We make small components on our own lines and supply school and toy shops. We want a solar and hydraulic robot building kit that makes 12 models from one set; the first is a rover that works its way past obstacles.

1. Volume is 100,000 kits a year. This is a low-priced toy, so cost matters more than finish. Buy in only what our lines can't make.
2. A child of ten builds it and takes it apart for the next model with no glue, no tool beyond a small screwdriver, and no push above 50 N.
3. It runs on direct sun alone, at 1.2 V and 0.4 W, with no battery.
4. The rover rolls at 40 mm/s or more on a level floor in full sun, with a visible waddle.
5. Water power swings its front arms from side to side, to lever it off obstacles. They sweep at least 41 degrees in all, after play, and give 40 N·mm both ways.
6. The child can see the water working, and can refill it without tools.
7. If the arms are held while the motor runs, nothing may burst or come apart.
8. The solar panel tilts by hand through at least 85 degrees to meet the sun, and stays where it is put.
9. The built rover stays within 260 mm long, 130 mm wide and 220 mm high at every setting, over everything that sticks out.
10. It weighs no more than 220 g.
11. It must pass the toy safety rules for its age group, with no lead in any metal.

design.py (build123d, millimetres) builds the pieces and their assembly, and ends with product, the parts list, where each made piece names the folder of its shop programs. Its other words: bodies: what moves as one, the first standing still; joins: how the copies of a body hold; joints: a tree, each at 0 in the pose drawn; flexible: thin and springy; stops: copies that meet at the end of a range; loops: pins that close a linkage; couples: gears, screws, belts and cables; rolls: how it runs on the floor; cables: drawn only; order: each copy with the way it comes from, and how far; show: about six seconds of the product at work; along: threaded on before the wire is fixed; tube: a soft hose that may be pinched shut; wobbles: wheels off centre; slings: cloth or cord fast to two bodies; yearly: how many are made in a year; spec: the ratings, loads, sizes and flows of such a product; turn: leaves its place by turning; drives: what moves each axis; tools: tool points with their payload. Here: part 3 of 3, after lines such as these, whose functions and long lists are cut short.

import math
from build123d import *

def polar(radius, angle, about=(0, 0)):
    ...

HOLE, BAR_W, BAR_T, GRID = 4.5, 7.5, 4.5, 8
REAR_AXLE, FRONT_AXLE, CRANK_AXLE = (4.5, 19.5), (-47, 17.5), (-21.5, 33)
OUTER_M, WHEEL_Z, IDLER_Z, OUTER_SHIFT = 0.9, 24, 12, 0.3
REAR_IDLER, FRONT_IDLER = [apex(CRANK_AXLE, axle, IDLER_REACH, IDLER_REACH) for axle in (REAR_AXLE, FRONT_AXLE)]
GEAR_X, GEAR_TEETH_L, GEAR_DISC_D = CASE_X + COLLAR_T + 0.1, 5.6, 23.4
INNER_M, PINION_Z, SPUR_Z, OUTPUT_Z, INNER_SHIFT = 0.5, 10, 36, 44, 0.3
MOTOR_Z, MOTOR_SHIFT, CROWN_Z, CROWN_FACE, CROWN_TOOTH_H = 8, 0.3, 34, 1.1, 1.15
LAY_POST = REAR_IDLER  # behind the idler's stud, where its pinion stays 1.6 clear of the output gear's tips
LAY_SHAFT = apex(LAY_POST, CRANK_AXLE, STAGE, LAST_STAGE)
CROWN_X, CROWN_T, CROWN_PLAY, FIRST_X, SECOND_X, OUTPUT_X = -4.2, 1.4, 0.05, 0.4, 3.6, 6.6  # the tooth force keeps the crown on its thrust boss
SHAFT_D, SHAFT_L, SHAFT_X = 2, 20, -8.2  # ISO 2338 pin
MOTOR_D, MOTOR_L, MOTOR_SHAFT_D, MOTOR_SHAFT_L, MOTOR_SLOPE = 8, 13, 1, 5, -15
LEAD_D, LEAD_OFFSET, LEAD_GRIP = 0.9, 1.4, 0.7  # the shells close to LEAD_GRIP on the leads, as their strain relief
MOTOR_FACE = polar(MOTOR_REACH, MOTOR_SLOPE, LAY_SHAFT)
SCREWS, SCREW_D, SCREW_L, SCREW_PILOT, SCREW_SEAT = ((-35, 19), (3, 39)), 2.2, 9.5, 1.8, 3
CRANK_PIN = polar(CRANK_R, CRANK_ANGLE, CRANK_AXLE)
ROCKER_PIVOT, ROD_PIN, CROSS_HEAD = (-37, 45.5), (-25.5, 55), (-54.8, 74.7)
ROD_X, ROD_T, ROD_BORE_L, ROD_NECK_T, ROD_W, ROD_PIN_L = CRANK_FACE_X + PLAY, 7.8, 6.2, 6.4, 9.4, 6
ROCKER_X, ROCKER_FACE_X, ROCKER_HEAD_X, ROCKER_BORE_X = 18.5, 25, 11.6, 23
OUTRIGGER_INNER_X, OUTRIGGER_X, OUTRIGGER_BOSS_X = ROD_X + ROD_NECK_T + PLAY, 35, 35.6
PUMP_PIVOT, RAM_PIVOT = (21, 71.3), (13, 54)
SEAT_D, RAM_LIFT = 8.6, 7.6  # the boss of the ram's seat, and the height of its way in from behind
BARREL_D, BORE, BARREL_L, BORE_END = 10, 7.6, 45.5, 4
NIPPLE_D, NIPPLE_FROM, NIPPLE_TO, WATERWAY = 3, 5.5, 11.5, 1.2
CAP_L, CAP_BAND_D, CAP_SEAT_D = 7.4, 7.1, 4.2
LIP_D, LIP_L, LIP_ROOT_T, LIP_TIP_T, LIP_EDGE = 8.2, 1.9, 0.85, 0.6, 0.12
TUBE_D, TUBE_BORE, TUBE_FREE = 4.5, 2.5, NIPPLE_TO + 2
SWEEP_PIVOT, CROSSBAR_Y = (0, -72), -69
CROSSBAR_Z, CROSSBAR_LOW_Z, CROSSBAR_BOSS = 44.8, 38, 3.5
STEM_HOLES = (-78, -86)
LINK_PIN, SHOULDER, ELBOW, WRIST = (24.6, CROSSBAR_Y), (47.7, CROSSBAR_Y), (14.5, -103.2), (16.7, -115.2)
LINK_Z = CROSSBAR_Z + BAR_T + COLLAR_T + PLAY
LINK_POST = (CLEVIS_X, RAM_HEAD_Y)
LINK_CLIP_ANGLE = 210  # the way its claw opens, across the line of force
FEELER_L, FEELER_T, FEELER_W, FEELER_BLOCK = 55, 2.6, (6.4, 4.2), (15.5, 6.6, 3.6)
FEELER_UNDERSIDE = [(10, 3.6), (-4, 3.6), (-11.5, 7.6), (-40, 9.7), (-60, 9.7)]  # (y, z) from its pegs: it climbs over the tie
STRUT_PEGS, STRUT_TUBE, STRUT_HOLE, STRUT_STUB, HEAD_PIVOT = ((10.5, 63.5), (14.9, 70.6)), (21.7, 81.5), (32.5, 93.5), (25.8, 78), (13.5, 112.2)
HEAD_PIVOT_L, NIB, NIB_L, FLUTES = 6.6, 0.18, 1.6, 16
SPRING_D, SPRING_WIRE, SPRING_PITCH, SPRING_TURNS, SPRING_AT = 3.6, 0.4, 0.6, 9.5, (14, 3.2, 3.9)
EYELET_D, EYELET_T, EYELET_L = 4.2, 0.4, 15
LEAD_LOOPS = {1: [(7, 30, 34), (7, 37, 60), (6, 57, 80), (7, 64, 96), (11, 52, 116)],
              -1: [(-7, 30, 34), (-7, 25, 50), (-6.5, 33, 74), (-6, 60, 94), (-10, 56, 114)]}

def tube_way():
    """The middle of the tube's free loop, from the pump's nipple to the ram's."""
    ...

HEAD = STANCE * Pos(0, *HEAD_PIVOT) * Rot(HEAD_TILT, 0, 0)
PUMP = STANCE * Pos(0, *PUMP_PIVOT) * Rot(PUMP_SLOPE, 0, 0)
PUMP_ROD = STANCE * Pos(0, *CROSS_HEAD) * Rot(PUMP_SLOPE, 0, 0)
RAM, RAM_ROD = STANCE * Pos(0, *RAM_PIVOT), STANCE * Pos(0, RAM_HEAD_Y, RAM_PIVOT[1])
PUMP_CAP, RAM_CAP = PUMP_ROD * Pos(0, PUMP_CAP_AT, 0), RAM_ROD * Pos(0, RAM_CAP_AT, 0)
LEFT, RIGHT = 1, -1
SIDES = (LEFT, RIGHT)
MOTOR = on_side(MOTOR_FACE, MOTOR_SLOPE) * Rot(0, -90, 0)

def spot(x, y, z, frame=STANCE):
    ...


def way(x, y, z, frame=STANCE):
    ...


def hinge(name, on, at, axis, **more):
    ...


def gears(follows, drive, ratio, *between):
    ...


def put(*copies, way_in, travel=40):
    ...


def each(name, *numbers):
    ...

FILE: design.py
def lead(side, colour):
    """From a solder post of the motor, out of the gearbox's back and up to an eyelet on the panel."""
    post, out = polar(side * LEAD_OFFSET, MOTOR_SLOPE + 90, MOTOR_FACE), way(0, *polar(1, MOTOR_SLOPE))
    return {"d": LEAD_D, "finish": f"{colour} rubber", "through": [
        *[["chassis", spot(0, *polar(MOTOR_L + along, MOTOR_SLOPE, post)), out] for along in (0.6, 9)],
        *[["chassis", spot(*point)] for point in LEAD_LOOPS[side]],
        ["head", spot(side * SPRING_AT[0], SPRING_AT[1] + EYELET_L, SPRING_AT[2], HEAD), way(0, -1, 0, HEAD)]]}


BLUE, YELLOW, GREY, PIN_GREY, DARK = "#1f3a9e plastic", "#f5d414 plastic", "#d6d6d8 plastic", "#8e918d plastic", "#6e716c plastic"
POM = "acetal (POM)"
MOULDED = {
    "Right shell": ("ABS", BLUE), "Left shell": ("ABS", BLUE), "Hitch": ("ABS", YELLOW), "Motor pinion": (POM, YELLOW), "Crown gear": (POM, "#c8281e plastic"),
    "Compound gear": (POM, "#2f9e44 plastic"), "Output gear": (POM, "white plastic"), "Crank gear": (POM, GREY), "Idler": (POM, YELLOW), "Pivot pin": (POM, PIN_GREY),
    "Wheel gear": (POM, GREY), "Wheel": ("ABS", GREY), "Crank rod": ("ABS", YELLOW), "Left rocker": ("ABS", YELLOW), "Right rocker": ("ABS", YELLOW),
    "Barrel": ("PC", "clear #1ea5dc plastic"), "Guide collar": (POM, PIN_GREY), "Pump rod": ("ABS", YELLOW), "Ram rod": ("ABS", YELLOW), "Seal cap": ("rubber EPDM", "#b02018 rubber"),
    "Clevis": (POM, DARK), "Link": ("ABS", YELLOW), "Crossbar": ("ABS", GREY), "Feeler": ("ABS", YELLOW), "Tie": ("ABS", GREY), "Fixed pin": (POM, PIN_GREY), "Link pin": (POM, PIN_GREY),
    "Left arm": ("ABS", YELLOW), "Right arm": ("ABS", YELLOW), "Left hand": ("ABS", BLUE), "Right hand": ("ABS", BLUE), "Left strut": ("ABS", BLUE), "Right strut": ("ABS", BLUE),
    "Tray": ("ABS", BLUE), "Left frame": ("ABS", YELLOW), "Right frame": ("ABS", YELLOW), "Eye mount": (POM, DARK), "Eye ring": ("ABS", YELLOW), "Pupil": ("ABS", BLUE), "Eyelid": ("ABS", GREY)}
MOTOR_NAME, PANEL_NAME = "coreless solar motor 8 x 13, shaft 1, 1.2 V, 6000 rpm", "solar panel 1.2 V 0.4 W, 64 x 55 x 2.5, with spring terminals"
PANEL_UNIT = ["Solar panel-1", "Solar cell-1", "Solar grid-1", *each("Spring terminal")]
CORNERS = {"left rear": 1, "right rear": 2, "left front": 3, "right front": 4}
HANDED = (("Left", LEFT, 1), ("Right", RIGHT, 2))
ACROSS, UP, BACK, HEAD_UP = [1, 0, 0], way(0, 0, 1), way(0, 1, 0), way(0, 0, 1, HEAD)
HEAD_RANGE, PUMP_RANGE = [-96, 0], [-7.5, 11.9]

product = {
    "name": "Solar and hydraulic toy robot kit, obstacle-avoiding rover",
    "yearly": 100000,
    "pieces": {
        **{name: {"folder": name.lower().replace(" ", "_"), "material": material, "finish": finish} for name, (material, finish) in MOULDED.items()},
        "Hex shaft": {"folder": "hex_shaft", "material": "mild steel S235", "finish": "nickel"},
        "Pad": {"folder": "pad", "material": "foam", "finish": "white foam"},
        # All bought metal and solder is ordered lead-free
        "Screw": {"bought": f"TAPPING {SCREW_D}x{SCREW_L}"},
        "Round shaft": {"bought": f"ISO2338 {SHAFT_D}x{SHAFT_L}"},
        "Motor": {"bought": MOTOR_NAME, "material": "steel, nickel plated", "finish": "nickel", "grams": 3},
        "Motor shaft": {"bought": MOTOR_NAME, "material": "stainless steel", "finish": "steel", "grams": 0.1},
        "Solar panel": {"bought": PANEL_NAME, "material": "fibreglass and epoxy", "finish": "black plastic", "grams": 12},
        "Solar cell": {"bought": PANEL_NAME, "material": "silicon", "finish": "#27324d plastic", "grams": 2},
        "Solar grid": {"bought": PANEL_NAME, "material": "tinned copper", "finish": "tinned", "grams": 0.3},
        "Spring terminal": {"bought": PANEL_NAME, "material": "spring steel", "finish": "nickel", "grams": 0.1, "flexible": True},
        "Lead eyelet": {"bought": "insulated crimp eyelet terminal 2.2 mm, 0.1 mm2", "material": "tinned brass", "finish": "tinned", "grams": 0.1},
        "Tube": {"bought": f"soft TPU tube {TUBE_D} x {TUBE_BORE} x 150, 75 Shore A", "material": "TPU", "finish": "#35aee2 rubber", "grams": 2, "tube": TUBE_D}},
    "bodies": {
        "chassis": ["Right shell-1", "Left shell-1"],  # also the ram's barrel, which lies on trunnions and is kept level by the link
        "rotor": ["Motor shaft-1", "Motor pinion-1"], "crown gear": ["Crown gear-1"], "first gear": ["Compound gear-1"], "second gear": ["Compound gear-2"],
        "crank": ["Hex shaft-1", "Output gear-1", *each("Crank gear")],
        **{f"{corner} idler": [f"Idler-{k}"] for corner, k in CORNERS.items()},
        **{f"{corner} wheel": [f"Wheel gear-{k}", f"Wheel-{k}"] for corner, k in CORNERS.items()},
        **{f"{hand.lower()} rod": [f"Crank rod-{k}"] for hand, _, k in HANDED},
        **{f"{hand.lower()} rocker": [f"{hand} rocker-1"] for hand, _, _ in HANDED},
        "pump": ["Barrel-1", "Guide collar-1"], "pump piston": ["Pump rod-1", "Seal cap-1"], "ram piston": ["Ram rod-1", "Seal cap-2", "Clevis-1"], "link": ["Link-1"],
        "arms": ["Crossbar-1", "Feeler-1", "Tie-1", "Link pin-1", "Left arm-1", "Right arm-1", "Left hand-1", "Right hand-1", *each("Fixed pin", *range(1, 7))],
        "head": ["Tray-1", "Left frame-1", "Right frame-1", *PANEL_UNIT, *[copy for name in ("Pad", "Lead eyelet", "Eye mount", "Eye ring", "Pupil", "Eyelid") for copy in each(name)]]},
    "joins": [
        ["Round shaft-1", "Right shell-1", "press"], ["Motor pinion-1", "Motor shaft-1", "press"], ["Output gear-1", "Hex shaft-1", "overmould"],
        ["Pivot pin-5", "Hitch-1", "press"], ["Link pin-1", "Crossbar-1", "press"], ["Feeler-1", "Crossbar-1", "press"], ["Clevis-1", "Ram rod-1", "press"],
        ["Solar cell-1", "Solar panel-1", "glue"], ["Solar grid-1", "Solar cell-1", "glue"],
        ["Seal cap-1", "Pump rod-1", "snap"], ["Seal cap-2", "Ram rod-1", "snap"], ["Link-1", "Link pin-1", "snap"], ["Crossbar-1", "Pivot pin-5", "snap"],
        *[join for k, shell in zip(CORNERS.values(), 2 * ["Left shell-1", "Right shell-1"]) for join in (
            [f"Idler-{k}", shell, "snap"], [f"Pivot pin-{k}", shell, "press"], [f"Wheel gear-{k}", f"Pivot pin-{k}", "snap"], [f"Wheel-{k}", f"Wheel gear-{k}", "press"])],
        *[join for hand, _, k in HANDED for join in (
            ["Hitch-1", f"{hand} shell-1", "press"], ["Hitch-2", f"{hand} shell-1", "press"], [f"Crank gear-{k}", "Hex shaft-1", "press"],
            [f"{hand} rocker-1", f"{hand} shell-1", "snap"], ["Barrel-1", f"{hand} shell-1", "snap"], ["Barrel-2", f"{hand} shell-1", "snap"],
            [f"Guide collar-{k}", f"Barrel-{k}", "snap"], ["Tube-1", f"Barrel-{k}", "press"],
            [f"Fixed pin-{k}", "Crossbar-1", "press"], [f"Fixed pin-{k + 2}", "Tie-1", "press"], [f"Fixed pin-{k + 4}", f"{hand} hand-1", "press"],
            *[[f"Fixed pin-{k + step}", f"{hand} arm-1", "press"] for step in (0, 2, 4)],
            [f"{hand} strut-1", f"{hand} shell-1", "press"], [f"{hand} frame-1", "Tray-1", "press"], [f"Pad-{k}", "Tray-1", "glue"], [f"Pad-{k}", "Solar panel-1", "glue"],
            [f"Spring terminal-{k}", "Solar panel-1", "solder"], [f"Lead eyelet-{k}", f"Spring terminal-{k}", "clamp"], [f"Eye mount-{k}", "Tray-1", "press"],
            *[[f"{name}-{k}", f"Eye ring-{k}", "press"] for name in ("Eye mount", "Pupil", "Eyelid")])]],
    "joints": [
        hinge("crank", "chassis", spot(0, *CRANK_AXLE), ACROSS),
        hinge("second gear", "chassis", spot(SECOND_X, *LAY_SHAFT), ACROSS),
        hinge("first gear", "chassis", spot(FIRST_X, *LAY_POST), ACROSS),
        hinge("crown gear", "chassis", spot(CROWN_X, *LAY_SHAFT), ACROSS),
        hinge("rotor", "chassis", spot(0, *MOTOR_FACE), way(0, *polar(1, MOTOR_SLOPE))),
        *[hinge(f"{corner} idler", "chassis", spot(side * GEAR_X, *at), ACROSS)
          for corner, side, at in zip(CORNERS, 2 * SIDES, (REAR_IDLER, REAR_IDLER, FRONT_IDLER, FRONT_IDLER))],
        *[hinge(f"{corner} wheel", "chassis", spot(side * GEAR_X, *at), ACROSS)
          for corner, side, at in zip(CORNERS, 2 * SIDES, (REAR_AXLE, REAR_AXLE, FRONT_AXLE, FRONT_AXLE))],
        *[hinge(f"{hand.lower()} rod", "crank", spot(side * ROD_X, *CRANK_PIN), ACROSS) for hand, side, _ in HANDED],
        *[hinge(f"{hand.lower()} rocker", "chassis", spot(side * ROCKER_X, *ROCKER_PIVOT), ACROSS) for hand, side, _ in HANDED],
        hinge("pump", "chassis", spot(0, *PUMP_PIVOT), ACROSS),
        # The pistons' ranges are the crank's stroke; out of the linkage each can go 26, from its collar to the end of its bore
        {"name": "pump piston", "type": "slide", "on": "pump", "moves": "pump piston", "at": spot(0, 0, 0, PUMP_CAP), "axis": way(0, 1, 0, PUMP_ROD), "range": PUMP_RANGE},
        {"name": "ram piston", "type": "slide", "on": "chassis", "moves": "ram piston", "at": spot(0, 0, 0, RAM_CAP), "axis": BACK, "range": [-end for end in PUMP_RANGE[::-1]]},
        hinge("arms", "chassis", spot(*SWEEP_PIVOT, CROSSBAR_LOW_Z), UP),
        hinge("link", "arms", spot(*LINK_PIN, LINK_Z), UP),
        hinge("head", "chassis", spot(0, *HEAD_PIVOT), ACROSS, range=HEAD_RANGE, holds_by=["Tray-1", "Left strut-1"])],
    # Tilted down, the tray's spare pegs lie on the struts' ledges, and the eyes stay 4 clear of the rockers all round the crank's turn
    "stops": [{"joint": "head", "at": HEAD_RANGE[0], "between": ["Left frame-1", "Left strut-1"]},
              {"joint": "head", "at": HEAD_RANGE[1], "between": ["Tray-1", "Left strut-1"]}],
    "loops": [
        *[{"between": [f"{hand.lower()} rod", f"{hand.lower()} rocker"], "at": spot(side * OUTRIGGER_X, *ROD_PIN), "axis": ACROSS} for hand, side, _ in HANDED],
        {"between": ["left rocker", "pump piston"], "at": spot(ROCKER_HEAD_X + 3, *CROSS_HEAD), "axis": ACROSS},  # the right claw holds the cross head too
        {"between": ["link", "ram piston"], "at": spot(*LINK_POST, LINK_Z + BAR_T / 2), "axis": UP}],
    "couples": [
        gears("second gear", "crank", -OUTPUT_Z / PINION_Z, "Compound gear-2", "Output gear-1"),
        gears("first gear", "second gear", -SPUR_Z / PINION_Z, "Compound gear-1", "Compound gear-2"),
        gears("crown gear", "first gear", -SPUR_Z / PINION_Z, "Crown gear-1", "Compound gear-1"),
        gears("rotor", "crown gear", CROWN_Z / MOTOR_Z, "Motor pinion-1", "Crown gear-1"),
        *[gears(f"{corner} idler", "crank", -WHEEL_Z / IDLER_Z, f"Idler-{k}", f"Crank gear-{2 - k % 2}") for corner, k in CORNERS.items()],
        *[gears(f"{corner} wheel", f"{corner} idler", -IDLER_Z / WHEEL_Z, f"Wheel gear-{k}", f"Idler-{k}") for corner, k in CORNERS.items()],
        {"follows": "ram piston", "drive": "pump piston", "ratio": -1, "cable": True}],
    # The motor gives 0.25 mN m at 6000 rpm, and 0.55 mN m stalled on the panel's 350 mA, through 242 to 1 at 60 %.
    # Of the 36 mN m at the crank, wheels and idlers take about 12. The pistons go 11 mm a radian at most, so the two oiled seals take 5.5 (11 if only wet)
    # and the linkage about 3; 40 N mm at the arms take 17, and slow the motor a little. Gears and pivots get a drop of the kit's oil too.
    "drives": [{"joint": "crank", "by": ["Motor-1", "Motor shaft-1"], "rated": 0.036, "peak": 0.079, "speed": 148}],
    "tools": [{"on": "Feeler-1", "at": spot(0, STEM_HOLES[1] - FEELER_L, CROSSBAR_LOW_Z + BAR_T + FEELER_UNDERSIDE[-1][1]), "payload_kg": 0}],
    # All four wheels are driven; the off-centre front pair meet the floor in turn and are left off this list
    "rolls": {"along": [0, -1, 0], "wheels": [["left rear wheel", "Wheel-1"], ["right rear wheel", "Wheel-2"]], "driven_by": "left rear wheel", "wobbles": True},
    "slings": [["Tube-1", "chassis", "pump"]],
    # One rail: the panel gives 1.2 V and 350 mA at most, which also limits the stalled motor; it runs on about 170 mA.
    # Red lead: the panel's plus spring (left) to the motor. Black lead: the motor to the minus spring (right). Both are 0.08 mm2.
    # There is no switch, driver, board or sensor: shade or an unhooked eyelet stops the rover.
    "cables": [
        lead(LEFT, "red"), lead(RIGHT, "black"),
        {"d": WATERWAY - 0.1, "finish": "clear", "through": [
            ["pump piston", spot(0, CAP_L - LIP_L, 0, PUMP_CAP), way(0, 1, 0, PUMP)], ["pump", spot(0, TUBE_FREE, 0, PUMP), way(0, 1, 0, PUMP)],
            *[["chassis", spot(*tube_way() @ (k / 12)), way(*tube_way() % (k / 12))] for k in range(1, 12)],
            ["chassis", spot(0, TUBE_FREE, 0, RAM), way(0, -1, 0)], ["ram piston", spot(0, CAP_L - LIP_L, 0, RAM_CAP), way(0, -1, 0)]]}],
    "order": [
        {"put": ["Right shell-1"]},
        put("Round shaft-1", way_in=ACROSS), put("Crown gear-1", way_in=ACROSS),
        {"group": "motor", "steps": [{"put": ["Motor-1", "Motor shaft-1"]}, put("Motor pinion-1", way_in=way(0, 0, 1, MOTOR), travel=10)]},
        put("@motor", way_in=ACROSS), *[put(copy, way_in=ACROSS) for copy in each("Compound gear")],
        {"group": "output", "steps": [{"put": ["Hex shaft-1"]}, put("Output gear-1", way_in=ACROSS, travel=45)]},  # these leave the mould as one
        put("@output", way_in=ACROSS, travel=50), put(*each("Hitch"), way_in=ACROSS), put("Left shell-1", way_in=ACROSS), put(*each("Screw"), way_in=ACROSS),
        *[put(*copies, way_in=[side, 0, 0]) for _, side, k in HANDED for copies in (each("Idler", k, k + 2), each("Crank gear", k), each("Pivot pin", k, k + 2))],
        # The front frame is pressed together on the table, and only then snapped on its pivot
        {"group": "arms", "steps": [{"put": ["Tie-1"]}, put(*each("Fixed pin", 3, 4), way_in=UP), put("Left arm-1", "Right arm-1", way_in=UP),
                                    put(*each("Fixed pin", 5, 6), way_in=UP), put("Left hand-1", "Right hand-1", way_in=UP)]},
        {"group": "front frame", "steps": [{"put": ["Crossbar-1"]}, put("Link pin-1", *each("Fixed pin"), way_in=UP), put("@arms", way_in=UP), put("Feeler-1", way_in=UP)]},
        put("Pivot pin-5", way_in=UP), put("@front frame", way_in=UP),
        {"group": "link", "steps": [{"put": ["Clevis-1"]},
                                    {**put("Link-1", way_in=BACK, travel=15), "turn": {"at": spot(*LINK_POST, LINK_Z), "axis": UP, "angle": 270 - LINK_CLIP_ANGLE}}]},
        put("@link", way_in=UP),
        *[put(copy, way_in=[side, 0, 0]) for hand, side, k in HANDED for copy in (f"Crank rod-{k}", f"{hand} rocker-1")],
        # Each cap is wiped with the kit's silicone oil. The cylinders and the tube are filled and joined under water, and go in, or come out for a refill, as one.
        *[{"group": name, "steps": [{"put": [rod]}, put(f"Seal cap-{k}", way_in=way(0, 1, 0, place), travel=10), put(f"Barrel-{k}", way_in=way(0, 1, 0, place), travel=50),
                                    put(f"Guide collar-{k}", way_in=way(0, 0, 1, place), travel=20)]}
          for name, rod, k, place in (("pump", "Pump rod-1", 1, PUMP), ("ram", "Ram rod-1", 2, RAM))],
        {"group": "hydraulics", "steps": [{"put": ["Tube-1"]}, put("@pump", way_in=way(0, -1, 0, PUMP), travel=15), put("@ram", way_in=way(0, -1, 0), travel=15)]},
        {"put": ["@hydraulics"], "path": [way(0, 0, RAM_LIFT), way(0, 18, 0), way(0, 0, 50)]},
        # The factory sticks the panel into its tray on the two pads; the child starts with the frames
        {"group": "head", "steps": [
            {"put": ["Tray-1"]}, put(*each("Pad"), way_in=HEAD_UP), put(*PANEL_UNIT, way_in=HEAD_UP), put("Left frame-1", "Right frame-1", way_in=HEAD_UP),
            put(*each("Eye mount"), way_in=way(0, 0, -1, HEAD)), *[put(*each(name), way_in=way(0, -1, 0, HEAD)) for name in ("Eye ring", "Pupil", "Eyelid")]]},
        put("Left strut-1", way_in=ACROSS), put("@head", way_in=[-1, 0, 0], travel=80), put("Right strut-1", way_in=[-1, 0, 0]),
        *[put(*each(name, k, k + 2), way_in=[side, 0, 0]) for _, side, k in HANDED for name in ("Wheel gear", "Wheel")],
        put(*each("Lead eyelet"), way_in=way(0, 1, 0, HEAD), travel=20)],
    "show": [{"move": {"head": -2 * 360 / FLUTES}, "seconds": 0.8}, {"move": {"head": 0}, "seconds": 0.8}, {"move": {"crank": 720}, "seconds": 4.8, "steady": True}],
    "spec": {
        "grams": 190,
        "volts": 1.2, "watts": 0.4,
        # Held arms bring 2 bar at mid stroke and 5 near a dead centre; the tube grips its barbs with 8. The arms aren't to be worked by hand.
        "loads": [{"in": barrel, "bar": 5} for barrel in each("Barrel")],
        "work": [{"drive": "crank", "by": "motor", "out": "arms", "travel": 41, "newtons": 40, "rated": 36}],  # 46 degrees, less the play of the pivots
        "flows": [{"of": "water", "bar": 5, "in": spot(0, -BORE_END - 1, 0, PUMP), "out": spot(0, -BORE_END - 1, 0, RAM), "bore": 1}]},
}
